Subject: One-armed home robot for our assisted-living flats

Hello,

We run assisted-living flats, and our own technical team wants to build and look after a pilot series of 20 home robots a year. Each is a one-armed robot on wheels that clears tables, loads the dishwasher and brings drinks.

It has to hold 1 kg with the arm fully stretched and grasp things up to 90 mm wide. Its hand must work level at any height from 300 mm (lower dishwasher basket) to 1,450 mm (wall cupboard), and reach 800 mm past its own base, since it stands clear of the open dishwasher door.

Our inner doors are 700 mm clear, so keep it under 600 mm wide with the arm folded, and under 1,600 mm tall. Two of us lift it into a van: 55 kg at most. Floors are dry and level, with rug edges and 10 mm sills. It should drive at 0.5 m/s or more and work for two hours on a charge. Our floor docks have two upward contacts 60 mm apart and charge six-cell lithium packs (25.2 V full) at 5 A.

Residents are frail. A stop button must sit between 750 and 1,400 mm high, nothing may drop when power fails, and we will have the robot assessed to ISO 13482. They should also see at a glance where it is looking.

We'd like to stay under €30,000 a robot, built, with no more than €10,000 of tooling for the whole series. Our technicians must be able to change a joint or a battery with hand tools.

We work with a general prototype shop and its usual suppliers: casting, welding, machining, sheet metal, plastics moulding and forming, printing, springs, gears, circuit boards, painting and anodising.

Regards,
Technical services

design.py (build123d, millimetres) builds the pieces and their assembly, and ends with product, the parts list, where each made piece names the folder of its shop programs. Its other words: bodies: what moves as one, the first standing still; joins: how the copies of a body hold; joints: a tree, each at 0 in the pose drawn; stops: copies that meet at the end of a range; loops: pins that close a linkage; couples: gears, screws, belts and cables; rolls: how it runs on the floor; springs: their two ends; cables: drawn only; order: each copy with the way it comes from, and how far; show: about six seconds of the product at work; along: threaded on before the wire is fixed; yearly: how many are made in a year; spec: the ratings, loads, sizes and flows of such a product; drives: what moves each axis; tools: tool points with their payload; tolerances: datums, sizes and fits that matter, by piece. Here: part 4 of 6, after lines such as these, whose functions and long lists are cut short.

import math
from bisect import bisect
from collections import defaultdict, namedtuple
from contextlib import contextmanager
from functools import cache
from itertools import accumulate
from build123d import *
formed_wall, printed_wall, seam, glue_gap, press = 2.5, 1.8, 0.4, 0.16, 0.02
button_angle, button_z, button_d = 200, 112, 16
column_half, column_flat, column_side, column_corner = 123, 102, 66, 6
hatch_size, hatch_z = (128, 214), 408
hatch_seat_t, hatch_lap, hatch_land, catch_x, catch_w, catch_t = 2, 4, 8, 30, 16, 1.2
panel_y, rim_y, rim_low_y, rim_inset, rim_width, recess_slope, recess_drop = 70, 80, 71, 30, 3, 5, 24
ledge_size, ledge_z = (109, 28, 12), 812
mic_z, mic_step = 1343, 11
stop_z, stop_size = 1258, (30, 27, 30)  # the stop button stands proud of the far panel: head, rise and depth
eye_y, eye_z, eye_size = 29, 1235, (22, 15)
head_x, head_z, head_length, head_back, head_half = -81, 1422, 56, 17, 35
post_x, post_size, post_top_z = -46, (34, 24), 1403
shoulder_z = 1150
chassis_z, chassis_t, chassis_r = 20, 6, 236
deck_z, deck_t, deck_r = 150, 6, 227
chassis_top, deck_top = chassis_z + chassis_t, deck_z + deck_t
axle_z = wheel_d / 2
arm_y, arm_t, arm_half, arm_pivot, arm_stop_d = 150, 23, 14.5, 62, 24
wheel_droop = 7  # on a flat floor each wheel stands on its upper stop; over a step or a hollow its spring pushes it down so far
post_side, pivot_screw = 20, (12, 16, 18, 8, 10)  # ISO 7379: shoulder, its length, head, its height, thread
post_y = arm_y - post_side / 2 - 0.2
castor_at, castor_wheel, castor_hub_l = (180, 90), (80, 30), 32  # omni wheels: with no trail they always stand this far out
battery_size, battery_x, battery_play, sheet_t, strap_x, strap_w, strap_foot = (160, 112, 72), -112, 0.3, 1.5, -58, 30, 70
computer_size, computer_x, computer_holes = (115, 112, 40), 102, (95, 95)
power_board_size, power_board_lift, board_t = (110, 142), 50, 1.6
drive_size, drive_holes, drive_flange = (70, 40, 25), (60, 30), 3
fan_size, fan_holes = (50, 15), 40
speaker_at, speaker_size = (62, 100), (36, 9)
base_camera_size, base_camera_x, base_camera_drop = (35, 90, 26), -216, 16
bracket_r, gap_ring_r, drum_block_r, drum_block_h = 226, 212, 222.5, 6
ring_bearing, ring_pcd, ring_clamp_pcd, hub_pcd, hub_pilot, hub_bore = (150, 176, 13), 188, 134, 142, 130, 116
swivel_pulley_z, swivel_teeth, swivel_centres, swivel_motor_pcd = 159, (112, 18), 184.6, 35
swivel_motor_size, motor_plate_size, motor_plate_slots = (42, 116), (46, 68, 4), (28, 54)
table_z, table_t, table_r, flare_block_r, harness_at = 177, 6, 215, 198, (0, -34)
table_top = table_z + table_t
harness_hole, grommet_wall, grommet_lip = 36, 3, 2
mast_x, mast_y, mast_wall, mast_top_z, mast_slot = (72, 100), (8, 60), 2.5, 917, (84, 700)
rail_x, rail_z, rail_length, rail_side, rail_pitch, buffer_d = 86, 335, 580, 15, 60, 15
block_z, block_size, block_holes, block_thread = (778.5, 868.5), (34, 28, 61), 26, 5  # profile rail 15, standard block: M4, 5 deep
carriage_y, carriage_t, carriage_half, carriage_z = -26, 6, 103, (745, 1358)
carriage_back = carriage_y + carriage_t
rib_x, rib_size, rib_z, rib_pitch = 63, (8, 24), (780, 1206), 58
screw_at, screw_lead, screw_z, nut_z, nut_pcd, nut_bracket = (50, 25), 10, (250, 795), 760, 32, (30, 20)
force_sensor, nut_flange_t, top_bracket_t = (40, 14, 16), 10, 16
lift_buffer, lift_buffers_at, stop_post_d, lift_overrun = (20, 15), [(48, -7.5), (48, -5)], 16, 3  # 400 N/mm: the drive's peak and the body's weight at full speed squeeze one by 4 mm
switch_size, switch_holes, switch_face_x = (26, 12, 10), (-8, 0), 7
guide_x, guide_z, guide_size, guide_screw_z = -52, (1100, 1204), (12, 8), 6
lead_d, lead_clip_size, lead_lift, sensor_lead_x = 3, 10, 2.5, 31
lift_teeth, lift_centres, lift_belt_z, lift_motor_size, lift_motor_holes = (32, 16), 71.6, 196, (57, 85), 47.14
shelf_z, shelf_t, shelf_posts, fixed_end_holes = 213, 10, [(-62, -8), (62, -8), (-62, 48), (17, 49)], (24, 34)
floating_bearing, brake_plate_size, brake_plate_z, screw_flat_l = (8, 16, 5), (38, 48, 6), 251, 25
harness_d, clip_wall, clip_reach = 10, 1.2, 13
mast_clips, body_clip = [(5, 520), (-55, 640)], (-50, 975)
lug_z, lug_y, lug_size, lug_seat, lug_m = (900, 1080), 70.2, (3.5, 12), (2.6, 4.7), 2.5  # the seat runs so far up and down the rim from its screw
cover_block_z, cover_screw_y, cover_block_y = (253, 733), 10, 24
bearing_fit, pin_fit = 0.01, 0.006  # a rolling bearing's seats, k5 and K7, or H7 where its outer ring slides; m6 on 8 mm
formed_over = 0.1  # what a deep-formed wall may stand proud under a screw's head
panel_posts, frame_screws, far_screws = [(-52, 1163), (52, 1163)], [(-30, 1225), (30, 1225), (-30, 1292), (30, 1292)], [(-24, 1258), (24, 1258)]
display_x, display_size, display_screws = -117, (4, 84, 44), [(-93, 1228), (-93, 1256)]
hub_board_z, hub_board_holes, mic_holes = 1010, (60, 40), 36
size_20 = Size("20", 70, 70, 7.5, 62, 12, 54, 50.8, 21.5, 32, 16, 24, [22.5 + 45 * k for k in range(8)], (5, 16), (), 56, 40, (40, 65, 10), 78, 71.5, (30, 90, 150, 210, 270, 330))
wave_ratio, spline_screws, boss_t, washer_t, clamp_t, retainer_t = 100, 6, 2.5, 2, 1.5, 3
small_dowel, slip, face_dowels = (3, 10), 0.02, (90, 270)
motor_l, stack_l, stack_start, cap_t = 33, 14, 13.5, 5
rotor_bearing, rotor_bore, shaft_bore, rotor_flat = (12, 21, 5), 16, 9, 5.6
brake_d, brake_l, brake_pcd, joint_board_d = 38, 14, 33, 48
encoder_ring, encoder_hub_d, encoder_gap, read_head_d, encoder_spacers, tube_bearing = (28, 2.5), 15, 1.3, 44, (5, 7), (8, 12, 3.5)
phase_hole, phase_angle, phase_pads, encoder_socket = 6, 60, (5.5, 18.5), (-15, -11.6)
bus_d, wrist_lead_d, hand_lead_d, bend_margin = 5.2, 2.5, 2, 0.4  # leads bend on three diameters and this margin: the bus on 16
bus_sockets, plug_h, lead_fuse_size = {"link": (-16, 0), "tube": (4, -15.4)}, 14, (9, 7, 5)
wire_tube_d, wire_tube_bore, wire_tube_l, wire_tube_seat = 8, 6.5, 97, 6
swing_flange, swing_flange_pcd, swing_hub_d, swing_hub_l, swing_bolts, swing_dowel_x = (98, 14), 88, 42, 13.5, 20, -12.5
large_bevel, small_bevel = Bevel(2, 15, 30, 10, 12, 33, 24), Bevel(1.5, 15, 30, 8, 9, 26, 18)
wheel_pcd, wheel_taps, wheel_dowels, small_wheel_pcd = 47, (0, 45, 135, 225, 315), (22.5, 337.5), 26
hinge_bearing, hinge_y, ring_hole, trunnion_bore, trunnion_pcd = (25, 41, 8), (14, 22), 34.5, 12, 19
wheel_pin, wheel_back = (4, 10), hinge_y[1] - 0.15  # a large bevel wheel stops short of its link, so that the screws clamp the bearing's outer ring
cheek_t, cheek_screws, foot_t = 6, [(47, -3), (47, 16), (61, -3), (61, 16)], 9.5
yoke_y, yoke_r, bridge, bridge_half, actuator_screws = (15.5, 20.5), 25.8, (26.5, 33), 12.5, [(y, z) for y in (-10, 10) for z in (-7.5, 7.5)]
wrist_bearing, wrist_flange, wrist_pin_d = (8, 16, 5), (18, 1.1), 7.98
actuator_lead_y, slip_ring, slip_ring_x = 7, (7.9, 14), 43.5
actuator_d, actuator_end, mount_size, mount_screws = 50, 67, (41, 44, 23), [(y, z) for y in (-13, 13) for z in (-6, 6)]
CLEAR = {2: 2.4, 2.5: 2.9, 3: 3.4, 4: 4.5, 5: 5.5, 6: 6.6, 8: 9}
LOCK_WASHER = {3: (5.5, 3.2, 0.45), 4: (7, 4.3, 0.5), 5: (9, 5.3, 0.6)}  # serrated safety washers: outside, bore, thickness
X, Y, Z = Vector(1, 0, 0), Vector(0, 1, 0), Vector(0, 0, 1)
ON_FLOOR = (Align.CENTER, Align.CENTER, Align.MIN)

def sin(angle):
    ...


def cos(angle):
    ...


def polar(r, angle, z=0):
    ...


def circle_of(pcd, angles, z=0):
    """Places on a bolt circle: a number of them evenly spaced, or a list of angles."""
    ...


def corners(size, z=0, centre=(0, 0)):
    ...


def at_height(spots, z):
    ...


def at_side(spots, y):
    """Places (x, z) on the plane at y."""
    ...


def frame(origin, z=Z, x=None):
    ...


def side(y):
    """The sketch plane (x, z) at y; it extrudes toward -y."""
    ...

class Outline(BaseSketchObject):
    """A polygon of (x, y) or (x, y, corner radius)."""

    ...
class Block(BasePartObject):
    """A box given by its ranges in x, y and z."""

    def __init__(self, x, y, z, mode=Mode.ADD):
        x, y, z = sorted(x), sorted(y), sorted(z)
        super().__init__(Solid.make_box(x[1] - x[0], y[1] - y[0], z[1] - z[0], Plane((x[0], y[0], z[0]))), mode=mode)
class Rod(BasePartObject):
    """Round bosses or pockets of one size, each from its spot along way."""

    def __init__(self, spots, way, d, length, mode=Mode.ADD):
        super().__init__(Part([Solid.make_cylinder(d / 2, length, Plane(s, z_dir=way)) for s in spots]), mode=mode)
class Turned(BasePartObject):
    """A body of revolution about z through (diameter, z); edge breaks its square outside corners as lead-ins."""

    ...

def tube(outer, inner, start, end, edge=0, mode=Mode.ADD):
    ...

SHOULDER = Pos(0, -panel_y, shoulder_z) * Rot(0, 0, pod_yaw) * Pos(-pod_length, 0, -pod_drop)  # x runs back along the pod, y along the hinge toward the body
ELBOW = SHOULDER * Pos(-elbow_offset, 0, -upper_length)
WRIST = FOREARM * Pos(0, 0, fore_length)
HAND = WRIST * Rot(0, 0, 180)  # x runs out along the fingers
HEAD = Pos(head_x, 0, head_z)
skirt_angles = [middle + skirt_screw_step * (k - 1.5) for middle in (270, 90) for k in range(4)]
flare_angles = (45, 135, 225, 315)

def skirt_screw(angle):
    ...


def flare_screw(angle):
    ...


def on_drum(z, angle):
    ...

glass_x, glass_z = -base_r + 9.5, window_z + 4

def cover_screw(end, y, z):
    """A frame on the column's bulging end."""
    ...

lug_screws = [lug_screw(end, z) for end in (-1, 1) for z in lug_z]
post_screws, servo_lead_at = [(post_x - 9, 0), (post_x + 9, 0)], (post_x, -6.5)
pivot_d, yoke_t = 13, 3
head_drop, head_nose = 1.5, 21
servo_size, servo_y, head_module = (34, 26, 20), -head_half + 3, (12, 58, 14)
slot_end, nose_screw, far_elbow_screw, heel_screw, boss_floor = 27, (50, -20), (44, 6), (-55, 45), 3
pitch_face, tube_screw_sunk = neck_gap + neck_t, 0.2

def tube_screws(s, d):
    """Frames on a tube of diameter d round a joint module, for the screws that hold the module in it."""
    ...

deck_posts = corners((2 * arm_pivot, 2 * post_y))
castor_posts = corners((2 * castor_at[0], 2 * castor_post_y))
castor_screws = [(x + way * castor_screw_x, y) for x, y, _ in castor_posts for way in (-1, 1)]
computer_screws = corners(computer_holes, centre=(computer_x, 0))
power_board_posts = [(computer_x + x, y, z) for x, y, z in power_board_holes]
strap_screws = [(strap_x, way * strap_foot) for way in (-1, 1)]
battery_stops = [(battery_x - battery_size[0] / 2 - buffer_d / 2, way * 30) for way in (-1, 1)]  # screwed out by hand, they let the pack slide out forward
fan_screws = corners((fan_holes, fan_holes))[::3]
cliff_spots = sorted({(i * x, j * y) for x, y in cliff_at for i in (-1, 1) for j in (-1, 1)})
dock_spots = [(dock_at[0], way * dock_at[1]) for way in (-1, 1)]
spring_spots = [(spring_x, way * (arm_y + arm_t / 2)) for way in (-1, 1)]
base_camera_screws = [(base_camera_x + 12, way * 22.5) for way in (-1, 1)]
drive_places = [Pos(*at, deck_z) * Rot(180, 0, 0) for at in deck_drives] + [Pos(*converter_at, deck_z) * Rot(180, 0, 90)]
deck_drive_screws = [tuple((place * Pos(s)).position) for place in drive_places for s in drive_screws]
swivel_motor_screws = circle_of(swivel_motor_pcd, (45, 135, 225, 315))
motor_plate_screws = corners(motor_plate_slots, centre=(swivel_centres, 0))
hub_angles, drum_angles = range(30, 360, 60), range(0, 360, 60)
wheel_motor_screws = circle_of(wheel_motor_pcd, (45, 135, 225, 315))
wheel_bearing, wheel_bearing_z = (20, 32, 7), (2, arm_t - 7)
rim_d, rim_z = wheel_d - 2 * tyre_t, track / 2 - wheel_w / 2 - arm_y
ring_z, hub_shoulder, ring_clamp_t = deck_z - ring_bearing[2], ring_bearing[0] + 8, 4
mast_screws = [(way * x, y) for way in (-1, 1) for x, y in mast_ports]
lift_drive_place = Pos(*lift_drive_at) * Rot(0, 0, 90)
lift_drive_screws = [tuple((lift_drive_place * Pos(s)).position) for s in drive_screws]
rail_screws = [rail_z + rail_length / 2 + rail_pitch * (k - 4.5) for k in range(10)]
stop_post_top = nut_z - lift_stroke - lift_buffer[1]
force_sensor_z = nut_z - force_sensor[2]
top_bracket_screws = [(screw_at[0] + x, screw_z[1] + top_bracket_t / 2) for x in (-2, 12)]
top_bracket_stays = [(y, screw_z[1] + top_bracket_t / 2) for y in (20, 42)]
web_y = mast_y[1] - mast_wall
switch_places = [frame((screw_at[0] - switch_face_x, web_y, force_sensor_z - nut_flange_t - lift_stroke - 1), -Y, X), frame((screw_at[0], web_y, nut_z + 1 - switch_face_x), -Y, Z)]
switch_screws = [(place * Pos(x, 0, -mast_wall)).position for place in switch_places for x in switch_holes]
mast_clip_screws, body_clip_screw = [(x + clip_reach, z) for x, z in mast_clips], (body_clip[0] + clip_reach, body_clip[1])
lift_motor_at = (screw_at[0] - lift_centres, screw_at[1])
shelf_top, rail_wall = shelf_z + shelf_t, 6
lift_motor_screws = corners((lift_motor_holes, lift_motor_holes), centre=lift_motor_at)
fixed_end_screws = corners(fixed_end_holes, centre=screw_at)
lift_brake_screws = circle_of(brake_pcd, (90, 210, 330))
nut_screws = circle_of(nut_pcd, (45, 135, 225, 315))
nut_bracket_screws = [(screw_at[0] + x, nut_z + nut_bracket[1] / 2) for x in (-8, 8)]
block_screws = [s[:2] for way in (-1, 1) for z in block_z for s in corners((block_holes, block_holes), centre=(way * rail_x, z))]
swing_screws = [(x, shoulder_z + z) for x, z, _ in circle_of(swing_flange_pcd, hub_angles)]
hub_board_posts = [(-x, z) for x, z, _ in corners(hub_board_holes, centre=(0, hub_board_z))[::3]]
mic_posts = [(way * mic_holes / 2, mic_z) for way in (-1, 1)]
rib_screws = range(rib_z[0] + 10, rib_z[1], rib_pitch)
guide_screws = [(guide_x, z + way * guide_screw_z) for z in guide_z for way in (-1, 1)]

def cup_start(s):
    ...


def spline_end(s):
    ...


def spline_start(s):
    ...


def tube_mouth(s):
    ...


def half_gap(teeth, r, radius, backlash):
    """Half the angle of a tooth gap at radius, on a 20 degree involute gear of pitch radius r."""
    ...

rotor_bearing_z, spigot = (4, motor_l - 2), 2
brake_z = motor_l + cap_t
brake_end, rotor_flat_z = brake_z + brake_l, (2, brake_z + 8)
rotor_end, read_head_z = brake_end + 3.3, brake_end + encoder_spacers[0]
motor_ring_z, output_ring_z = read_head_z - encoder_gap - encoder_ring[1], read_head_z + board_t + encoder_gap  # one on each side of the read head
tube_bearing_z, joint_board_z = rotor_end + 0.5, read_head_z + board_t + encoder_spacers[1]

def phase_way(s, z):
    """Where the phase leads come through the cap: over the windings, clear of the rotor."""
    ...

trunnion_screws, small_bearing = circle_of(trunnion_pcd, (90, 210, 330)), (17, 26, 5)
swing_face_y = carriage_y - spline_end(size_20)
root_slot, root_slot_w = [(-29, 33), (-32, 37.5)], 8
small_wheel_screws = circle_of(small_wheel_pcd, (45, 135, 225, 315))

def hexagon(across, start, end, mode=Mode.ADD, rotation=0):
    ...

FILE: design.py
def make_panel_button(head_d, head_h, depth):
    with BuildPart() as button:
        Turned((0, -depth), (button_d - 2, -depth), (button_d - 2, -12), (button_d, -12), (button_d, 0), (button_d + 2, 0), (button_d + 2, head_h / 3), (head_d, head_h / 2), (head_d, head_h * 0.8), (head_d - 3, head_h), (0, head_h))
    return button.part


def make_stop_button():
    head, rise, depth = stop_size
    with BuildPart() as button:
        with BuildSketch(Plane.XZ):
            Outline((0, -depth), (button_d / 2 - 1, -depth), (button_d / 2 - 1, -12), (button_d / 2, -12), (button_d / 2, 0), (button_d / 2 + 2, 0), (button_d / 2 + 2, 5), (button_d / 2 - 1, 5),
                    (button_d / 2 - 1, rise - 11), (head / 2, rise - 11, 1), (head / 2, rise, 6), (0, rise))
        revolve()
    return button.part


# ---------------------------------------------------------------- lift
def rail_section(play=0):
    half = [(rail_side / 2 + play, 0), (rail_side / 2 + play, 7), (rail_side / 2 - 2 + play, 9), (rail_side / 2 + play, 11), (rail_side / 2 + play, rail_side + play)]
    return [(x, -y) for x, y in half] + [(-x, -y) for x, y in half[::-1]]


def make_rail():
    with BuildPart() as rail:
        with BuildSketch():
            Outline(*rail_section())
        extrude(amount=rail_length)
        Rod([(0, 0, z - rail_z) for z in rail_screws], -Y, CLEAR[4], rail_side, mode=Mode.SUBTRACT)
        Rod([(0, -rail_side, z - rail_z) for z in rail_screws], Y, 7.5, 5.3, mode=Mode.SUBTRACT)
    return rail.part


rail_block_holes = at_side(corners((block_holes, block_holes)), -block_size[1])


def make_rail_block():
    width, height, length = block_size
    with BuildPart() as block:
        with BuildSketch():
            Outline((-width / 2, -4.3), (width / 2, -4.3), (width / 2, -height), (-width / 2, -height))
            Outline(*rail_section(0.03), mode=Mode.SUBTRACT)
        extrude(amount=length / 2, both=True)
        Rod(rail_block_holes, Y, 4, block_thread, mode=Mode.SUBTRACT)
    return block.part


def make_buffer(d, height, m, length):
    with BuildPart() as buffer:
        Turned((0, -length), (m, -length), (m, 0), (d, 0), (d, height), (0, height))
    return buffer.part


force_sensor_holes = [(nut_screws, Z), (at_height(nut_screws, force_sensor[2]), -Z)]


def make_force_sensor():
    d, bore, height = force_sensor
    with BuildPart() as sensor:
        tube(d, bore, 0, height, edge=0.5)
        for spots, way in force_sensor_holes:
            Rod(spots, way, 4, 7, mode=Mode.SUBTRACT)
    return sensor.part


def make_limit_switch():
    with BuildPart() as switch:
        Box(*switch_size, align=ON_FLOOR)
        Rod([(switch_face_x, 0, switch_size[2])], -Z, 9, 0.2, mode=Mode.SUBTRACT)
        Rod([(x, 0, 0) for x in switch_holes], Z, 3, 5, mode=Mode.SUBTRACT)
    return switch.part


def make_lead_clip():
    """The lead runs along its x."""
    with BuildPart() as clip:
        Box(lead_clip_size, lead_clip_size - 2, lead_lift - lead_d / 2, align=ON_FLOOR)
        Rod([(-2, 0, lead_lift)], X, lead_d + 1.8, 4)
        Rod([(-2, 0, lead_lift)], X, lead_d, 4, mode=Mode.SUBTRACT)
    return clip.part


lock_nut_z, drive_end_z = shelf_top - 5, (lift_belt_z - 3, shelf_z - 1)


def make_ball_screw():
    low, high = screw_z
    with BuildPart() as screw:
        Turned((0, drive_end_z[0]), (8, drive_end_z[0]), (8, drive_end_z[1]), (10, drive_end_z[1]), (10, low), (12, low), (12, high), (8, high), (8, high + 7), (0, high + 7))
        Block((3.5, 5), (-5, 5), (drive_end_z[0], drive_end_z[1] - 3), mode=Mode.SUBTRACT)
        Block((-6, 6), (rotor_flat, 7), (low, low + screw_flat_l), mode=Mode.SUBTRACT)  # a plain length with a flat, for the brake disc
    return screw.part


def make_ball_nut():
    with BuildPart() as nut:
        Turned((12.1, 0), (40, 0), (40, -nut_flange_t), (24, -nut_flange_t), (24, -40), (12.1, -40))
        Block((-15, 15), (-25, 25), (-40, 0), mode=Mode.INTERSECT)
        Rod(nut_screws, -Z, CLEAR[4], nut_flange_t, mode=Mode.SUBTRACT)
    return nut.part


fixed_end_h = screw_z[0] - shelf_top


def make_fixed_end():
    with BuildPart() as housing:
        Box(33, 43, 8, align=ON_FLOOR)
        Cylinder(15, fixed_end_h - 1, align=ON_FLOOR)
        Turned((0, 0), (16.2, 0), (16.2, 5.95), (22.2, 5.95), (22.2, 22.05), (16.2, 22.05), (16.2, fixed_end_h), (0, fixed_end_h), mode=Mode.SUBTRACT)
        Rod(corners(fixed_end_holes), Z, CLEAR[4], 8, mode=Mode.SUBTRACT)
    return housing.part


def make_fixed_end_rings():
    with BuildPart() as rings:
        Turned((10.02, 0), (16, 0), (16, 6), (22, 6), (22, 22), (16, 22), (16, fixed_end_h), (10.02, fixed_end_h))
    return rings.part


def make_module(size, holes, parts):
    with BuildPart() as module:
        Box(*size, board_t, align=ON_FLOOR)
        Box(*parts, align=ON_FLOOR)
        if holes:
            Rod(holes, Z, 3.2, board_t, mode=Mode.SUBTRACT)
    return module.part


def make_speaker():
    d, height = speaker_size
    with BuildPart() as speaker:
        Turned((0, height), (20, height), (20, 5), (d, 2), (d, 0), (d - 4, 0), (12, 3), (0, 2))
    return speaker.part


# ---------------------------------------------------------------- joint module
def make_flexspline(s):
    with BuildPart() as cup:
        Turned((s.boss_bore, 0), (s.boss_d, 0), (s.boss_d, 1.5), (s.cup_d, 1.5), (s.cup_d, s.cup_l), (s.cup_d - 0.8, s.cup_l), (s.cup_d - 0.8, 2), (s.boss_d, 2), (s.boss_d, boss_t), (s.boss_bore, boss_t))
        Rod(circle_of(s.boss_pcd, s.boss_screws), Z, CLEAR[s.boss_screw[0]], boss_t, mode=Mode.SUBTRACT)
        if s.boss_dowels:
            Rod(circle_of(s.boss_pcd, s.boss_dowels), Z, small_dowel[0] + slip, boss_t, mode=Mode.SUBTRACT)
    return cup.part


def make_circular_spline(s):
    pilot, w = s.pilot - 0.03, s.spline_w
    with BuildPart() as spline:
        Turned((s.cup_d + 0.2, -2), (pilot, -2), (pilot, 0), (s.spline_d, 0), (s.spline_d, w), (pilot, w), (pilot, w + 2), (s.cup_d + 0.2, w + 2))
        Rod(circle_of(s.pcd, s.holes), Z, CLEAR[3], w, mode=Mode.SUBTRACT)
    return spline.part


def make_wave_generator(s):
    bore = rotor_bearing[0] + 0.04
    with BuildPart() as cam:
        Turned((bore, -6), (s.cup_d - 0.9, -6), (s.cup_d - 0.9, 0), (14.5, 0), (14.5, rotor_bearing_z[0]), (bore, rotor_bearing_z[0]))
        Block((rotor_flat + 0.02, 6.5), (-2.5, 2.5), (-6, rotor_flat_z[0] - 0.5))
    return cam.part


def make_stator(s):
    with BuildPart() as stator:
        Turned((s.gap_d, 0), (s.gap_d + 2, -3), (s.stator_d - 3, -3), (s.stator_d - 3, 0), (s.stator_d, 0), (s.stator_d, stack_l), (s.stator_d - 3, stack_l), (s.stator_d - 3, stack_l + 3), (s.gap_d + 2, stack_l + 3), (s.gap_d, stack_l))
    return stator.part


def make_rotor(s):
    with BuildPart() as rotor:
        tube(s.gap_d - 0.8, rotor_bore, 0, stack_l, edge=0.3)
    return rotor.part


def make_brake():
    with BuildPart() as brake:
        Turned((13, 0), (brake_d, 0), (brake_d, brake_l), (13, brake_l), (13, 11.1), (27.2, 11.1), (27.2, 8.9), (13, 8.9))
        Rod(circle_of(brake_pcd, 3), Z, CLEAR[2.5], brake_l, mode=Mode.SUBTRACT)
        Rod(circle_of(brake_pcd, [phase_angle]), Z, 7, brake_l, mode=Mode.SUBTRACT)
    return brake.part


def make_brake_disc():
    with BuildPart() as disc:
        tube(25.5, rotor_bearing[0] + 0.04, 9, 11)
        Block((rotor_flat + 0.02, 6.5), (-2.5, 2.5), (9, 11))
    return disc.part


def make_read_head():
    """A sensor on each face, over the tracks of one ring each, and a plug that stands up into the joint's board."""
    with BuildPart() as head:
        tube(read_head_d, encoder_hub_d + 1, 0, board_t)
        Rod(circle_of(brake_pcd, 3), Z, 2.7, board_t, mode=Mode.SUBTRACT)
        Rod([polar(read_head_d / 2 - 3, phase_angle + 6)], Z, 10, board_t, mode=Mode.SUBTRACT)
        for way in (-1, 1):
            with Locations((0, way * (encoder_ring[0] / 2 - 2.5), board_t / 2 + way * 0.45)):
                Box(5, 5, board_t + 0.9)
        with Locations(Pos(*encoder_socket, board_t) * Rot(0, 0, -55)):
            Box(5, 3, 2.5, align=ON_FLOOR)
    return head.part


def make_hinge_grommet():
    """Its flared mouth lets the bus turn out of a hinge."""
    with BuildPart() as grommet:
        Turned((trunnion_bore + 0.04, 0), (trunnion_bore + 0.04, retainer_t), (9.4, retainer_t), (9.6, 2), (11.2, 0))
    return grommet.part


def make_slot_grommet():
    with BuildPart() as grommet:
        with BuildSketch(side(hinge_y[1] + cheek_t)):
            SlotArc(Edge.make_line(*root_slot), root_slot_w + 0.04)
            SlotArc(Edge.make_line(*root_slot), root_slot_w - 1.6, mode=Mode.SUBTRACT)
        extrude(amount=cheek_t)
    return grommet.part


def make_harness_grommet():
    """Lines the turntable's hole, through which the harness and the lift's lead slide as it swivels."""
    seat, lip, bore = harness_hole + 0.04, harness_hole + 2 * grommet_lip, harness_hole - 2 * grommet_wall
    with BuildPart() as grommet:
        tube(seat, bore, -grommet_lip, table_t + grommet_lip)
        fillet(grommet.edges().filter_by(GeomType.CIRCLE).sort_by(SortBy.RADIUS)[:2], grommet_lip)
        for z in (-grommet_lip, table_t):
            tube(lip, harness_hole, z, z + grommet_lip)
    return grommet.part


def make_lead_fuse():
    """The fuse lies beside the two wrist leads, in a sleeve that is shrunk onto them; their 24 V cores run through it."""
    with BuildPart() as fuse:
        with BuildSketch():
            with Locations((0, (lead_fuse_size[1] - wrist_lead_d) / 2 - 0.6)):
                RectangleRounded(*lead_fuse_size[:2], 2)
            SlotCenterToCenter(wrist_lead_d + 0.1, wrist_lead_d, mode=Mode.SUBTRACT)
        extrude(amount=lead_fuse_size[2])
    return fuse.part


def make_tube_bush():
    """Rounds the wire tube's mouth for the cable."""
    with BuildPart() as bush:
        Turned((wire_tube_d + 0.04, -2.5), (wire_tube_d + 2, -2.5), (wire_tube_d + 2, 1.5), (wire_tube_d, 1.5), (wire_tube_d - 1.4, 1), (wire_tube_d - 2, 0), (wire_tube_d + 0.04, 0))
    return bush.part


def bevel_gear(b, teeth, mate, *back):
    """A straight bevel gear with its apex at the origin; back is the outline behind its teeth."""
    cone, m, r = math.degrees(math.atan2(teeth, mate)), b.module, b.module * teeth / 2
    apex = r * cos(cone) / sin(cone)
    toe, virtual = 1 - b.face / math.hypot(r, apex), r / cos(cone)
    on_heel = lambda h, across=0: Vector(r + h * cos(cone), across, apex - h * sin(cone))
    tip, root = on_heel(m), on_heel(-1.6 * m)
    Turned((back[-1][0], root.Z * toe), (2 * root.X * toe, root.Z * toe), (2 * tip.X * toe, tip.Z * toe), (2 * tip.X, tip.Z), (2 * root.X, root.Z), *back)
    flank = [(radius, half_gap(teeth / cos(cone), virtual, radius, 0.03 * m)) for radius in (virtual + m * k for k in (-1.25, -0.5, 0, 0.5, 1.2))]
    gap = [on_heel(radius * math.cos(a) - virtual, way * radius * math.sin(a)) for way, points in ((1, flank), (-1, flank[::-1])) for radius, a in points]
    cutter = Solid.make_loft([Wire.make_polygon([p * k for p in gap]) for k in (toe - 0.05, 1.05)], ruled=True)
    add([cutter.rotate(Axis.Z, 360 * k / teeth) for k in range(teeth)], mode=Mode.SUBTRACT)


def make_bevel_pinion(b):
    with BuildPart() as pinion:
        bevel_gear(b, b.pinion, b.wheel, (b.hub_d, b.back), (4, b.back))
        hexagon(b.hexagon, 0, b.back, Mode.SUBTRACT)
    return pinion.part


def make_large_bevel_wheel(out=0):
    front, back, seat = hinge_y[0] + out, wheel_back, hinge_bearing[1]
    with BuildPart() as wheel:
        bevel_gear(large_bevel, large_bevel.wheel, large_bevel.pinion, (54, back), (seat - bearing_fit, back), (seat - bearing_fit, front), (ring_hole + 1, front))
        Rod(circle_of(wheel_pcd, wheel_taps, back), -Z, 3, 5.5, mode=Mode.SUBTRACT)
        Rod(circle_of(wheel_pcd, wheel_dowels, back), -Z, wheel_pin[0], 5.5, mode=Mode.SUBTRACT)
    return wheel.part


def make_small_bevel_wheel():
    with BuildPart() as wheel:
        bevel_gear(small_bevel, small_bevel.wheel, small_bevel.pinion, (40, yoke_y[0]), (wrist_bearing[1] - 3, yoke_y[0]))
        Rod(small_wheel_screws, Z, 3, yoke_y[0], mode=Mode.SUBTRACT)
    return wheel.part


# ---------------------------------------------------------------- hand and head
actuator_l = actuator_end - bridge[1]
actuator_holes, flange_holes = at_height(actuator_screws, 0), at_height(mount_screws, actuator_l)


def make_roll_actuator():
    with BuildPart() as case:
        Turned((8, 0), (actuator_d - 2, 0), (actuator_d, 1), (actuator_d, actuator_l - 1), (40.2, actuator_l - 1), (40.2, actuator_l - 4.95), (44.2, actuator_l - 4.95), (44.2, actuator_l - 9.05), (8, actuator_l - 9.05))
        Rod(actuator_holes, Z, 3, 8, mode=Mode.SUBTRACT)
        Block((actuator_lead_y - 2, actuator_lead_y + 2), (-3.5, 3.5), (0, 6), mode=Mode.SUBTRACT)  # its socket: 24 V and CAN
    return case.part


def make_roll_flange():
    with BuildPart() as flange:
        Turned((8, actuator_l - 9), (44, actuator_l - 9), (44, actuator_l - 5), (40, actuator_l - 5), (40, actuator_l), (8, actuator_l))
        Rod(flange_holes, -Z, 3, 6, mode=Mode.SUBTRACT)
    return flange.part


def make_slip_ring():
    d, length = slip_ring
    with BuildPart() as case:
        Turned((0, 0), (d, 0), (d, length), (4.1, length), (4.1, length - 1.95), (5.6, length - 1.95), (5.6, 1.95), (0, 1.95))
    return case.part


def make_slip_rotor():
    d, length = slip_ring
    with BuildPart() as rotor:
        Turned((0, 2), (5.5, 2), (5.5, length - 2), (4, length - 2), (4, length + 1.5), (d, length + 1.5), (d, length + 5), (0, length + 5))
    return rotor.part


def make_tilt_servo():
    length, width, height = servo_size
    with BuildPart() as servo:
        Block((9 - length, 9), (-height / 2, height / 2), (-width, 0))
        Turned((0, 0), (7.2, 0), (7.2, -2.9), (10.2, -2.9), (10.2, -8.1), (0, -8.1), mode=Mode.SUBTRACT)
    return servo.part


def make_tilt_output():
    with BuildPart() as output:
        Turned((3, 0), (7, 0), (7, -3), (10, -3), (10, -8), (0, -8), (0, -6), (3, -6))
    return output.part


# ================================================================ where each copy stands, and the order of assembly
# Screws in metal go in with medium threadlocker; bearings, stators, magnets and pinions are seated with retaining compound.
places, bodies, joins, plans, fasteners = defaultdict(list), defaultdict(list), [], [[]], {}
STANDARDS = {"Cap screw": "ISO4762 M", "Sunk screw": "ISO10642 M", "Button screw": "ISO7380 M", "Tapping screw": "TAPPING ", "Sunk tapping screw": "WOOD ", "Dowel": "ISO2338 "}
HERE, HALF_TURN, OVER = Location(), Rot(0, 0, 180), Rot(180, 0, 0)


def listed(v):
    return [round(c, 4) for c in Vector(v)]


class Bench:
    """Places copies on one body, in one frame, and notes the step that brings each in."""

    def __init__(self, body, at=HERE):
        self.body, self.at = body, at

    def on(self, body=None, at=HERE):
        return Bench(body or self.body, self.at * at)

    def point(self, *p):
        return listed((self.at * Pos(*p)).position)

    def way(self, v):
        return listed((self.at * Pos(v)).position - self.at.position)

    def copy(self, name, place=HERE, to=None, by="glue"):
        places[name].append(self.at * (place if isinstance(place, Location) else Pos(*place)))
        copy = f"{name}-{len(places[name])}"
        bodies[self.body].append(copy)
        if to:
            joins.append([copy, to, by])
        return copy

    def step(self, copies, way, travel, **more):
        plans[-1].append({"put": copies, "from": self.way(way), "travel": travel, **more})

    def put(self, name, place, way, travel, to=None, by="glue", **more):
        self.step([copy := self.copy(name, place, to, by)], way, travel, **more)
        return copy

    def each(self, name, spots, way, travel, to=None, by="glue"):
        self.step(copies := [self.copy(name, s, to, by) for s in spots], way, travel)
        return copies

    def standard(self, kind, m, length):
        fasteners[name := f"{kind} {STANDARDS[kind].split(' ')[1]}{m}x{length}"] = f"{STANDARDS[kind]}{m}x{length}"
        return name

    def screws(self, kind, m, length, spots, way, travel=None):
        """Screws driven along way from each spot."""
        return self.each(self.standard(kind + " screw", m, length), [frame(s, -way) for s in spots], -way, travel or length + 8)

    def locked_screws(self, kind, m, length, spots, way, travel=None):
        """Screws that clamp too little to stay tight by their stretch, each on a lock washer."""
        self.each(f"Lock washer M{m}", [frame(s, -way) for s in spots], -way, travel or length + 8)
        return self.screws(kind, m, length, [Vector(s) - way * LOCK_WASHER[m][2] for s in spots], way, travel)

    def radial(self, kind, m, length, frames, locked=False):
        """A screw into each frame's -z."""
        for place in frames:
            seat = self.on(at=place)
            (seat.locked_screws if locked else seat.screws)(kind, m, length, [(0, 0, 0)], -Z)

    def dowels(self, d, length, spots, way, to, by="press"):
        return self.each(self.standard("Dowel", d, length), [frame(Vector(s) + way * length, -way) for s in spots], -way, length + 8, to, by)

    def pin_pair(self, d, length, spots, way, to):
        """A dowel and a diamond pin, for a bought piece whose two holes lie a few hundredths nearer or further apart."""
        first, second = map(Vector, spots)
        self.dowels(d, length, [first], way, to)
        self.put(f"Diamond pin {d}x{length}", frame(second + way * length, -way, second - first), -way, length + 8, to, "press")

    def pair(self, names, mover, place, way, travel, to=None, by="press"):
        """A bought unit's fixed part, and its moving part on the body mover."""
        self.step(copies := [self.copy(names[0], place, to, by), self.on(mover).copy(names[1], place)], way, travel)
        return copies

    def bearing(self, name, mover, place, way, housing=None, travel=25):
        """Presses a bearing into its housing, or a floating one onto its shaft; gives the inner ring."""
        return self.pair((f"{name} outer ring", f"{name} inner ring"), mover, place, way, travel, housing)[1]

    @contextmanager
    def group(self, name, way, travel, **more):
        plans.append([])
        yield
        steps = plans.pop()
        plans[-1].append({"group": name, "steps": steps})
        self.step(["@" + name], way, travel, **more)


# ---------------------------------------------------------------- base
base = Bench("base")
chassis = base.put("Chassis", (0, 0, chassis_z), Z, 30)
drive_units = {}
for hand, way in (("left", -1), ("right", 1)):
    with base.group(f"{hand} drive unit", Z, 170):
        arm = Bench(f"{hand} swing arm", frame((0, way * arm_y, axle_z), way * Y, -X))
        arm_copy = arm.put("Swing arm", HERE, Z, 30)
        race = arm.bearing("Bearing 6804", f"{hand} wheel", (0, 0, wheel_bearing_z[1]), Z, arm_copy)
        base.each("Deck post", [Pos(-arm_pivot, way * post_y, chassis_top), Pos(arm_pivot, way * post_y, deck_z) * OVER], Z, 130)
        base.put("Shoulder screw", frame((-arm_pivot, way * (post_y + post_side / 2), axle_z), way * Y), way * Y, 45)
        stop_screw = base.screws("Cap", 6, 12, [(arm_pivot, way * (post_y + post_side / 2), axle_z - wheel_droop)], -way * Y, 45)
        base.on(arm.body).screws("Cap", 8, 10, [(*spring_spots[way > 0], axle_z + arm_half)], -Z)
        wheel = arm.on(f"{hand} wheel").put("Wheel", HERE, Z, 40, race, "press")
        joins.append([arm.bearing("Bearing 6804", f"{hand} wheel", (0, 0, wheel_bearing_z[0]), -Z, arm_copy), wheel, "press"])
        motor = arm.pair(("Wheel motor", "Wheel motor shaft"), f"{hand} wheel", HERE, -Z, 40)
        arm.screws("Cap", 4, 25, at_height(wheel_motor_screws, arm_t - 4.5), -Z, 65)
        arm.on(f"{hand} wheel").put("Wheel washer", (0, 0, rim_z + 8), Z, 40)
        arm.on(f"{hand} wheel").screws("Cap", 4, 12, [(0, 0, rim_z + 8 + 1.5)], -Z, 40)
        drive_units[hand] = dict(motor=motor, stop=[arm_copy, *stop_screw], tyre=arm.on(f"{hand} wheel").put("Tyre", (0, 0, rim_z), Z, 40, wheel))
base.screws("Sunk", 6, 16, at_height(deck_posts, chassis_z), Z)
castors = []
for k, (x, y, _) in enumerate(castor_posts, 1):
    out = Y if y > 0 else -Y
    axle = base.on(at=frame((x, out.Y * castor_at[1], castor_wheel[0] / 2), out, X))
    with base.group(f"castor {k}", Z, 130):
        base.put("Castor post", (x, y, chassis_top), Z, 30)
        castors.append((k, axle, axle.pair(("Castor hub", "Castor wheel"), f"castor wheel {k}", HERE, Z, 30)[1]))
        axle.screws("Cap", 8, 45, [(0, 0, castor_hub_l / 2)], -Z)
base.screws("Sunk", 5, 16, at_height(castor_screws, chassis_z), Z)
base.put("Battery tray", (battery_x, 0, chassis_top), Z, 140)
base.put("Battery strap", (strap_x, 0, chassis_top + sheet_t), Z, 140)
base.locked_screws("Cap", 4, 8, at_height(strap_screws, chassis_top + 2 * sheet_t), -Z)
base.put("Computer", (computer_x, 0, chassis_top), Z, 140)
base.screws("Cap", 3, 10, at_height(computer_screws, chassis_z), Z)
base.each("Standoff M3x50", at_height(power_board_posts, chassis_top), Z, 140)
base.put("Power board", (computer_x, 0, chassis_top + power_board_lift), Z, 90)
base.screws("Cap", 3, 6, at_height(power_board_posts, chassis_top + power_board_lift + board_t), -Z)
base.put("Fan", (0, 0, chassis_top), Z, 140)
base.screws("Cap", 4, 20, at_height(fan_screws, chassis_top + fan_size[1]), -Z)
base.put("Speaker", (*speaker_at, chassis_top), Z, 140, chassis)
base.each("Cliff sensor", at_height(cliff_spots, chassis_top), Z, 40)
base.each("Dock contact", [frame((*s, chassis_z), -Z) for s in dock_spots], -Z, 30)
base.each("Skirt bracket", [Rot(0, 0, a) for a in skirt_angles], Z, 40)
base.screws("Cap", 4, 10, circle_of(2 * bracket_r, skirt_angles, chassis_top + 5), -Z)
wheel_springs = base.each("Wheel spring", at_height(spring_spots, axle_z + arm_half), Z, 80)

table = Bench("turntable")
with base.group("deck", Z, 170):
    housing = base.put("Swivel housing", (0, 0, ring_z), Z, 30)
    race = base.bearing("Swivel bearing", table.body, (0, 0, ring_z), Z, housing)
    table.put("Swivel hub", (0, 0, ring_z), Z, 30, race, "press")
    table.put("Swivel clamp", (0, 0, ring_z - ring_clamp_t), -Z, 30)
    table.screws("Cap", 4, 12, circle_of(ring_clamp_pcd, 6, ring_z - ring_clamp_t), Z)
    deck = base.put("Deck", (0, 0, deck_z), Z, 50)
    base.screws("Sunk", 5, 16, circle_of(ring_pcd, 6, deck_top), -Z)
    slide = base.on(at=Pos(swivel_centres, 0, deck_z - motor_plate_size[2]))
    with slide.group("swivel drive", -Z, 50):
        slide.put("Motor plate", HERE, Z, 30)
        swivel_motor = slide.pair(("Swivel motor", "Swivel motor shaft"), "swivel pinion", HERE, -Z, 50)
        slide.screws("Sunk", 4, 12, at_height(swivel_motor_screws, motor_plate_size[2]), -Z, 40)
    base.screws("Cap", 4, 10, at_height(motor_plate_screws, deck_z - motor_plate_size[2]), Z)
    base.each("Motor drive", drive_places[:3], -Z, 40)
    base.put("Converter", drive_places[3], -Z, 40)
    base.screws("Cap", 3, 8, at_height(deck_drive_screws, deck_z - drive_flange), Z)
    base.each("Spacer 6x16", at_height(base_camera_screws, deck_z - base_camera_drop), -Z, 30)
    base.put("Base camera", (base_camera_x, 0, deck_z - base_camera_drop - base_camera_size[2]), -Z, 30)
    base.screws("Sunk", 3, 25, at_height(base_camera_screws, deck_top), -Z)
    base.screws("Cap", 8, 6, at_height(spring_spots, deck_z), Z)
base.screws("Sunk", 6, 16, at_height(deck_posts, deck_top), -Z)
base.screws("Sunk", 5, 16, at_height(castor_screws, deck_top), -Z)
swivel_wheel = table.put("Swivel pulley", (0, 0, swivel_pulley_z), Z, 30)
swivel_pinion = Bench("swivel pinion").put("Swivel pinion", (swivel_centres, 0, swivel_pulley_z), Z, 30, swivel_motor[1])
swivel_belt = base.put("Swivel belt", (0, 0, swivel_pulley_z + 0.5), Z, 30, in_place="wound")
base.put("Gap ring", Pos(0, 0, deck_top) * Rot(0, 0, 30), Z, 30, deck)
base.put("Battery", (battery_x, 0, chassis_top + sheet_t), -X, 220)
base.each("Buffer", at_height(battery_stops, chassis_top), Z, 15)
with base.group("drum", Z, 170):
    drum = base.put("Drum", HERE, Z, 30)
    base.each("Drum block", [Rot(0, 0, a) for a in drum_angles], -Z, 130, drum)
    bezel = base.put("Window bezel", HERE, -X, 30, drum)
    base.put("Sensor window", frame((glass_x, 0, glass_z), -X, Y), -X, 30, bezel)
    button_seat = base.on(at=on_drum(button_z, button_angle))
    button_seat.put("Power button", (0, 0, -0.12), Z, 45)
    button_seat.put("Button nut", (0, 0, -formed_wall - 3.55), -Z, 45)
base.screws("Cap", 3, 12, circle_of(2 * drum_block_r, drum_angles, deck_top + drum_block_h), -Z)
base.put("Skirt", HERE, -Z, 60)
base.radial("Tapping", 2.9, 9.5, [skirt_screw(a) for a in skirt_angles])

# ---------------------------------------------------------------- column and lift
carriage = Bench("body")
with table.group("column", Z, 40):
    mast = table.put("Mast", HERE, Z, 30)
    turntable = table.put("Turntable", (0, 0, table_z), -Z, 30)
    table.put("Grommet 36", (*harness_at, table_z), -Z, 20, turntable, "press")
    table.screws("Sunk", 6, 20, at_height(mast_screws, table_z), Z)
    table.each("Rail", [(way * rail_x, mast_y[0], rail_z) for way in (-1, 1)], -Y, 30)
    table.screws("Cap", 4, 16, [(way * rail_x, mast_y[0] - rail_side + 5.3, z) for way in (-1, 1) for z in rail_screws], Y)
    table.put("Base light strip", (0, 0, table_z + 0.5), -Z, 20, turntable)
table.screws("Cap", 5, 35, circle_of(hub_pcd, hub_angles, table_top), -Z)
table.each("Spacer 10x30", at_height(shelf_posts, table_top), Z, 40)
screw_bench, lift_rotor = Bench("lift screw"), Bench("lift pinion")
with table.group("lift drive", Z, 760):
    table.put("Lift shelf", (0, 0, shelf_z), Z, 30)
    table.pair(("Fixed end", "Fixed end rings"), screw_bench.body, (*screw_at, shelf_top), Z, 30)
    table.each("Spacer 8x20", at_height(fixed_end_screws, shelf_top + 8), Z, 30)
    table.put("Brake plate", (*screw_at, brake_plate_z), Z, 30)
    table.screws("Sunk", 4, 40, at_height(fixed_end_screws, brake_plate_z + brake_plate_size[2]), -Z)
    lift_brake = table.on(at=Pos(*screw_at, brake_plate_z + brake_plate_size[2]))
    lift_brake.pair(("Brake", "Brake disc"), screw_bench.body, Rot(0, 0, 90), Z, 30)
    lift_brake.screws("Cap", 2.5, 20, at_height(lift_brake_screws, brake_l), -Z)
    lift_motor = table.pair(("Lift motor", "Lift motor shaft"), lift_rotor.body, Pos(*lift_motor_at, shelf_top) * OVER, Z, 50)
    table.screws("Cap", 4, 12, at_height(lift_motor_screws, shelf_top + 5), -Z)
    on_screw = carriage.on(at=Pos(*screw_at))
    with table.group("ball screw", Z, 130):
        table.step(ball_screw := [screw_bench.copy("Ball screw", screw_at), on_screw.copy("Ball nut", (0, 0, force_sensor_z))], Z, 30)
        on_screw.put("Force sensor", (0, 0, force_sensor_z), Z, 70)
        on_screw.screws("Cap", 4, 16, at_height(nut_screws, force_sensor_z - nut_flange_t), Z, 50)
        nut_bracket_copy = on_screw.put("Nut bracket", (0, 0, nut_z), Z, 70)
        on_screw.screws("Cap", 4, 25, at_height(nut_screws, nut_z + nut_bracket[1]), -Z)
        joins.append([table.bearing("Bearing 688", screw_bench.body, (*screw_at, screw_z[1]), Z), ball_screw[0], "press"])
    screw_bench.put("Lock nut", (*screw_at, lock_nut_z), -Z, 45)
    lift_wheel = screw_bench.put("Lift pulley", (*screw_at, lift_belt_z - 1), -Z, 30, ball_screw[0], "press")
    lift_pinion = lift_rotor.put("Lift pinion", (*lift_motor_at, lift_belt_z - 1), -Z, 30, lift_motor[1])
    lift_belt = table.put("Lift belt", Pos(*screw_at, lift_belt_z) * HALF_TURN, -Z, 30, in_place="wound")
    table.put("Stop post", (*lift_buffers_at[0], shelf_top), Z, 30)
    table.screws("Cap", 6, 20, at_height(lift_buffers_at[:1], shelf_z), Z)
    lift_buffers = [table.put("Lift buffer", (*lift_buffers_at[0], stop_post_top), Z, 20)]
table.screws("Cap", 5, 45, at_height(shelf_posts, shelf_top), -Z)
table.each("Limit switch", switch_places, -X, 30)
table.screws("Button", 3, 6, switch_screws, -Y)
switch_lead_z = [switch_places[0].position.Z + z for z in (0, 12)]
table.each("Lead clip", [frame((screw_at[0], web_y, z), -Y, Z) for z in (420, 560, 700)], Vector(polar(1, 225)), 110, mast)
table.each("Lead clip", [frame((x, web_y, z), -Y, X) for x in (-40, 0) for z in switch_lead_z], -Y, 70, mast)
for z in block_z:
    carriage.each("Rail block", [(way * rail_x, mast_y[0], z) for way in (-1, 1)], Z, 200)
with table.group("floating end", Z, 130):
    table.put("Top bracket", (*screw_at, screw_z[1]), Z, 30)
    lift_buffers.append(table.put("Lift buffer", Pos(*lift_buffers_at[1], screw_z[1]) * OVER, -Z, 20))
table.locked_screws("Button", 4, 10, at_side(top_bracket_screws, mast_y[1]), -Y)
table.locked_screws("Cap", 5, 12, [(mast_x[0] + mast_wall, y, z) for y, z in top_bracket_stays], -X, 45)
table.each("Cable clip", [frame(s, -Y, X) for s in at_side(mast_clips, web_y)], -Y, 30)
table.screws("Button", 4, 10, at_side(mast_clip_screws, mast_y[1]), -Y)
table.each("Nut M4", [frame(s, -Y, X) for s in at_side(mast_clip_screws, web_y - 2 * clip_wall)], -Y, 20)
table.put("Motor drive", Pos(0, 0, table_top) * lift_drive_place, Z, 40)
table.screws("Cap", 3, 8, at_height(lift_drive_screws, table_top + drive_flange), -Z)
for way, turn in ((1, HERE), (-1, Rot(0, 180, 0))):
    table.each("Cover block", [Pos(0, 0, z) * turn for z in cover_block_z], way * X, 30)
    table.screws("Cap", 3, 14, [(way * (mast_x[1] + 8), cover_block_y, z) for z in cover_block_z], -way * X)
table.each("Flare block", [Rot(0, 0, a) for a in flare_angles], Z, 30)
table.screws("Cap", 4, 10, circle_of(2 * flare_block_r, flare_angles, table_top + 4), -Z)
flare = table.put("Flare", HERE, Z, 780)
table.radial("Sunk tapping", 3, 10, [flare_screw(a) for a in flare_angles])
table.put("Light ring", HERE, Z, 780, flare, "rests")  # on its taper; it lifts off the flare's screws

# ---------------------------------------------------------------- a joint module
def joint_module(bench, s, output_body_name, output, name, retained=False, turned=0):
    """Builds a strain wave joint on bench and notes it in modules; gives the copy of its output shaft."""
    out, motor, size = bench.on(output_body_name, Rot(0, 0, turned)), bench.on(at=Pos(0, 0, spline_end(s))), " " + s.name
    rotor = motor.on(name + " rotor")
    housing = bench.put("Front housing" + size, HERE, Z, 30)
    race = bench.bearing(f"Crossed roller {s.bearing[0]}", output_body_name, HERE, -Z, housing)
    shaft = out.put(output, HERE, -Z, 30, race, "press")
    if s is size_20:  # the pod's dowel, while an anvil still reaches the shaft's back
        out.dowels(4, 16, [(swing_dowel_x, 0, -swing_hub_l - 8)], Z, shaft)
    if retained:
        bench.put("Retainer" + size, (0, 0, -retainer_t), -Z, 40)
        bench.screws("Sunk", 3, 10, circle_of(s.face_pcd, s.face_angles, -retainer_t), Z)
    out.put("Ring clamp" + size, (0, 0, s.bearing[2]), Z, 30)
    cup = out.put("Flexspline" + size, (0, 0, cup_start(s)), Z, 30)
    if s.boss_dowels:
        out.pin_pair(*small_dowel, circle_of(s.boss_pcd, s.boss_dowels, cup_start(s) + boss_t), -Z, shaft)
    out.put("Cup washer" + size, (0, 0, cup_start(s) + boss_t), Z, 30)
    out.screws("Cap", *s.boss_screw, circle_of(s.boss_pcd, s.boss_screws, cup_start(s) + boss_t + washer_t), -Z)
    wire_tube = out.put("Wire tube", (0, 0, tube_mouth(s) - wire_tube_l), Z, 40, shaft)
    bench.put("Circular spline" + size, (0, 0, spline_start(s)), Z, 100)
    with motor.group(name + " motor", Z, 100):
        case = motor.put("Motor housing" + size, HERE, Z, 30)
        races = [motor.bearing("Bearing 6801", rotor.body, (0, 0, rotor_bearing_z[0]), Z, case, 40)]
        stator = motor.put("Stator" + size, (0, 0, stack_start), Z, 40, case)
        spindle = rotor.put("Rotor shaft", HERE, Z, 50)
        magnets = rotor.put("Rotor" + size, (0, 0, stack_start), Z, 60, spindle)
        races.append(motor.bearing("Bearing 6801", rotor.body, (0, 0, rotor_bearing_z[1]), Z, travel=40))
        with motor.group(name + " cap", Z, 40):
            cap = motor.put("Motor cap" + size, (0, 0, motor_l), Z, 30)
            motor.put("Grommet 6", phase_way(s, motor_l - spigot), Z, 20, cap, "press")
        joins.extend([race, spindle, "press"] for race in races)
        cam = rotor.put("Wave generator" + size, HERE, -Z, 30, spindle)
    motor.screws("Cap", 3, 50, circle_of(s.pcd, spline_screws, brake_z), -Z)
    brake = [part + size * (s is not size_20) for part in ("Brake", "Brake disc")]
    joins.append([motor.pair(brake, rotor.body, (0, 0, brake_z), Z, 50)[1], spindle, "glue"])
    with rotor.group(name + " encoder hub", Z, 30):
        hub = rotor.put("Encoder hub", HERE, Z, 30, spindle)
        rotor.put("Motor encoder ring", (0, 0, motor_ring_z), Z, 30, hub)
        joins.append([rotor.bearing("Tube bearing", output_body_name, (0, 0, tube_bearing_z), Z, hub), wire_tube, "glue"])
    motor.each("Spacer 4x5", circle_of(brake_pcd, 3, brake_end), Z, 30)
    motor.put("Encoder read head", (0, 0, read_head_z), Z, 30)
    motor.on(output_body_name).put("Output encoder ring", (0, 0, output_ring_z), Z, 30, wire_tube)
    motor.each("Spacer 4x7", circle_of(brake_pcd, 3, read_head_z + board_t), Z, 30)
    motor.put("Joint board", (0, 0, joint_board_z), Z, 30)
    motor.screws("Cap", 2.5, 35, circle_of(brake_pcd, 3, joint_board_z + board_t), -Z)
    out.put("Tube bush", (0, 0, tube_mouth(s)), Z, 20, wire_tube)
    modules[name] = Module(bench, s, housing, output_body_name, [stator, magnets], [cam, cup])
    return shaft


def fix_module(name, d, kind, length):
    """Screws a joint module into the tube of diameter d that lies round it."""
    module = modules[name]
    module.bench.radial(kind, 3, length, [place * Pos(0, 0, -tube_screw_sunk * (kind == "Sunk")) for place in tube_screws(module.size, d)], locked=kind != "Sunk")


Module = namedtuple("Module", "bench size housing output motor reducer")
modules = {}

# ---------------------------------------------------------------- carriage and body
pod = Bench("pod", SHOULDER)
plate_face, plate_back = carriage.on(at=frame((0, carriage_y, 0), -Y, X)), carriage.on(at=frame((0, carriage_back, 0), Y, -X))
with carriage.group("carriage", -Y, 170):
    carriage_plate = plate_face.put("Carriage plate", (0, 0, -carriage_t), Z, 30)
    carriage.each("Carriage rib", [(way * rib_x, carriage_y - rib_size[1] / 2, 0) for way in (-1, 1)], -Y, 30)
    carriage.screws("Sunk", 4, 16, [(way * rib_x, carriage_back, z) for way in (-1, 1) for z in rib_screws], -Y)
    with carriage.group("swing joint", -Y, 120):
        joint_module(carriage.on(at=frame((0, swing_face_y, shoulder_z), Y, X)), size_20, pod.body, "Swing output", "swing", retained=True)
    plate_face.screws("Cap", 4, 20, at_height(swing_screws, swing_flange[1]), -Z)
    plate_face.each("Panel post", at_height(panel_posts, 0), Z, 30)
    plate_face.screws("Cap", 3, 12, at_height(panel_posts, -carriage_t), Z)
    carriage.put("Head frame", HERE, Y, 80)
    plate_face.screws("Tapping", 2.9, 16, at_height(frame_screws, 0), -Z)
    bracket = carriage.put("Display bracket", HERE, -X, 40)
    plate_face.screws("Cap", 3, 10, at_height(display_screws, 4), -Z)
    carriage.put("Eye display", (display_x - display_size[0] / 2, 0, eye_z - 15), -X, 30, bracket)
    for face, name, length, spots, centre in ((plate_back, "Hub board", 8, [(-x, z) for x, z in hub_board_posts], hub_board_z), (plate_face, "Microphone board", 30, mic_posts, mic_z)):
        face.each(f"Standoff M3x{length}", at_height(spots, 0), Z, 30)
        face.put(name, (0, centre, length), Z, 30)
        face.screws("Cap", 3, 6, at_height(spots, length + board_t), -Z)
    carriage.put("Cable clip", frame(*at_side([body_clip], carriage_back), Y, X), Y, 30)
    carriage.screws("Cap", 4, 8, at_side([body_clip_screw], carriage_back + 2 * clip_wall), -Y)
    carriage.each("Cable guide", [(guide_x, 0, z) for z in guide_z], Y, 30)
    plate_face.screws("Tapping", 2.9, 13, at_height(guide_screws, 0), -Z)
    carriage.each("Lead clip", [frame((sensor_lead_x, carriage_back, z), Y, Z) for z in (820, 930)], Y, 10, carriage_plate)
plate_face.screws("Cap", 4, 10, at_height(block_screws, 0), -Z)
plate_face.screws("Cap", 5, 16, at_height(nut_bracket_screws, 0), -Z)
for name, turn in (("Column cover far", HALF_TURN), ("Column cover near", HERE)):
    half = table.on(at=turn)
    with half.group(name.lower(), -Y, 200, path=[[0, 0, 70], half.way(-200 * Y)]):
        cover = half.put(name, HERE, -Y, 30)
        if turn is HERE:
            hatch_seat = half.put("Hatch seat", frame((0, formed_wall + hatch_seat_t - column_side, hatch_z), -Y, X), Y, 30, cover)
    half.radial("Tapping", 2.9, 9.5, [cover_screw(end, -cover_screw_y, cover_block_z[1]) * Pos(0, 0, formed_over) for end in (-1, 1)])
table.put("Hatch", frame((0, -column_side, hatch_z), -Y, X), -Y, 40, hatch_seat, "snap")
near_panel = carriage.put("Side panel near", HERE, -Y, 60)
carriage.screws("Sunk", 3, 8, at_side(panel_posts, -panel_y), Y)
carriage.put("Ledge", (0, -panel_y, ledge_z), -Y, 30, near_panel)
for name, turn, lug_turn in (("Band front", HERE, HALF_TURN), ("Band rear", HALF_TURN, Rot(0, 180, 0))):
    edge = carriage.on(at=turn)
    with edge.group(name.lower(), -X, 160):
        band = edge.put(name, HERE, -X, 30, near_panel)
        edge.each("Panel lug", [Pos(0, 0, z) * lug_turn for z in lug_z], X, 30, band)
        edge.put("Cuff", HERE, X, 40, edge.put("Cuff tape", HERE, X, 30, band))
        for eye in ("Eye near", "Eye far") if turn is HERE else ():
            edge.put(eye, HERE, -X, 30, band)
stop_seat = carriage.on(at=frame((0, panel_y, stop_z), Y, X))
with carriage.group("far panel", Y, 60):
    carriage.put("Side panel far", HALF_TURN, Y, 30)
    stop_seat.put("Stop button", HERE, Z, 45)
    stop_seat.put("Button nut", (0, 0, -formed_wall - 3), -Z, 35)
carriage.screws("Tapping", 2.9, 13, at_side(far_screws, panel_y), -Y)
carriage.on(at=HALF_TURN).radial("Sunk", lug_m, 6, lug_screws)

mount, head = Bench(carriage.body, HEAD), Bench("head camera", HEAD)
post = mount.put("Camera post", HERE, Z, 60)
carriage.screws("Tapping", 2.9, 25, at_height(post_screws, post_top_z - 6), -Z)
with head.group("head camera", Z, 60):
    shell = head.put("Camera shell", HERE, Z, 30)
    tilt_servo = head.pair(("Tilt servo", "Tilt servo output"), carriage.body, frame((0, servo_y, 0), -Y, X), X, 50, shell, "glue")
    head.put("Head camera", (2 + head_module[0] / 2 - head_length, 0, -head_drop - head_module[2] / 2), -X, 30, shell)
    head.put("Camera glass", frame((2 - head_length, 0, -head_drop), -X, Y), -X, 30, shell)
for way in (-1, 1):
    mount.put("Camera pivot", frame((0, way * (head_half + 0.5 + yoke_t), 0), way * Y, X), way * Y, 20, post)
mount.screws("Sunk", 3, 12, [(0, -head_half - 2 - yoke_t, 0)], Y)

# ---------------------------------------------------------------- arm
upper, elbow, root, fore = Bench("upper arm", SHOULDER), Bench("upper arm", ELBOW), Bench("forearm root", ELBOW), Bench("forearm", WRIST)
wrist, hand = Bench("wrist", HAND), Bench("hand", HAND)
FLAT_NEAR, FLAT_FAR = frame((0, -hinge_y[1], 0), -Y, X), frame((0, hinge_y[1] + cheek_t, 0), -Y, X)


def hinge_wheel(name, carrier, turning, stub, out=0):
    """A large bevel wheel with the hinge's bearing in it, pushed on a trunnion."""
    seat, end = turning.on(at=frame((0, 0, 0), Y, X)), hinge_y[1] + out
    with seat.group(f"{turning.body} wheel", Z, 40):
        wheel = seat.put(name, HERE, Z, 30)
        seat.pin_pair(*wheel_pin, circle_of(wheel_pcd, wheel_dowels, hinge_y[1] + wheel_pin[1] / 2), -Z, wheel)
        joins.append([seat.bearing("Crossed roller 25", carrier.body, (0, 0, hinge_y[0] + out), Z, wheel), stub, "press"])
    keeper = carrier.put("Bearing keeper", frame((0, end, 0), Y, X) * HALF_TURN, Y, 20)
    carrier.screws("Sunk", 3, 8, at_side(trunnion_screws, end + retainer_t), -Y)
    carrier.put("Grommet 12", frame((0, end + retainer_t, 0), -Y), Y, 25, keeper, "press")
    return wheel


def wheel_fastening(bench, angles):
    bench.screws("Sunk", 3, 10, at_side(circle_of(wheel_pcd, angles), hinge_y[1] + cheek_t), -Y)


def cover_screwed(bench, at, parting):
    bench.screws("Tapping", 2.9, 9.5, at_side([at], parting + boss_floor), -Y, 45)
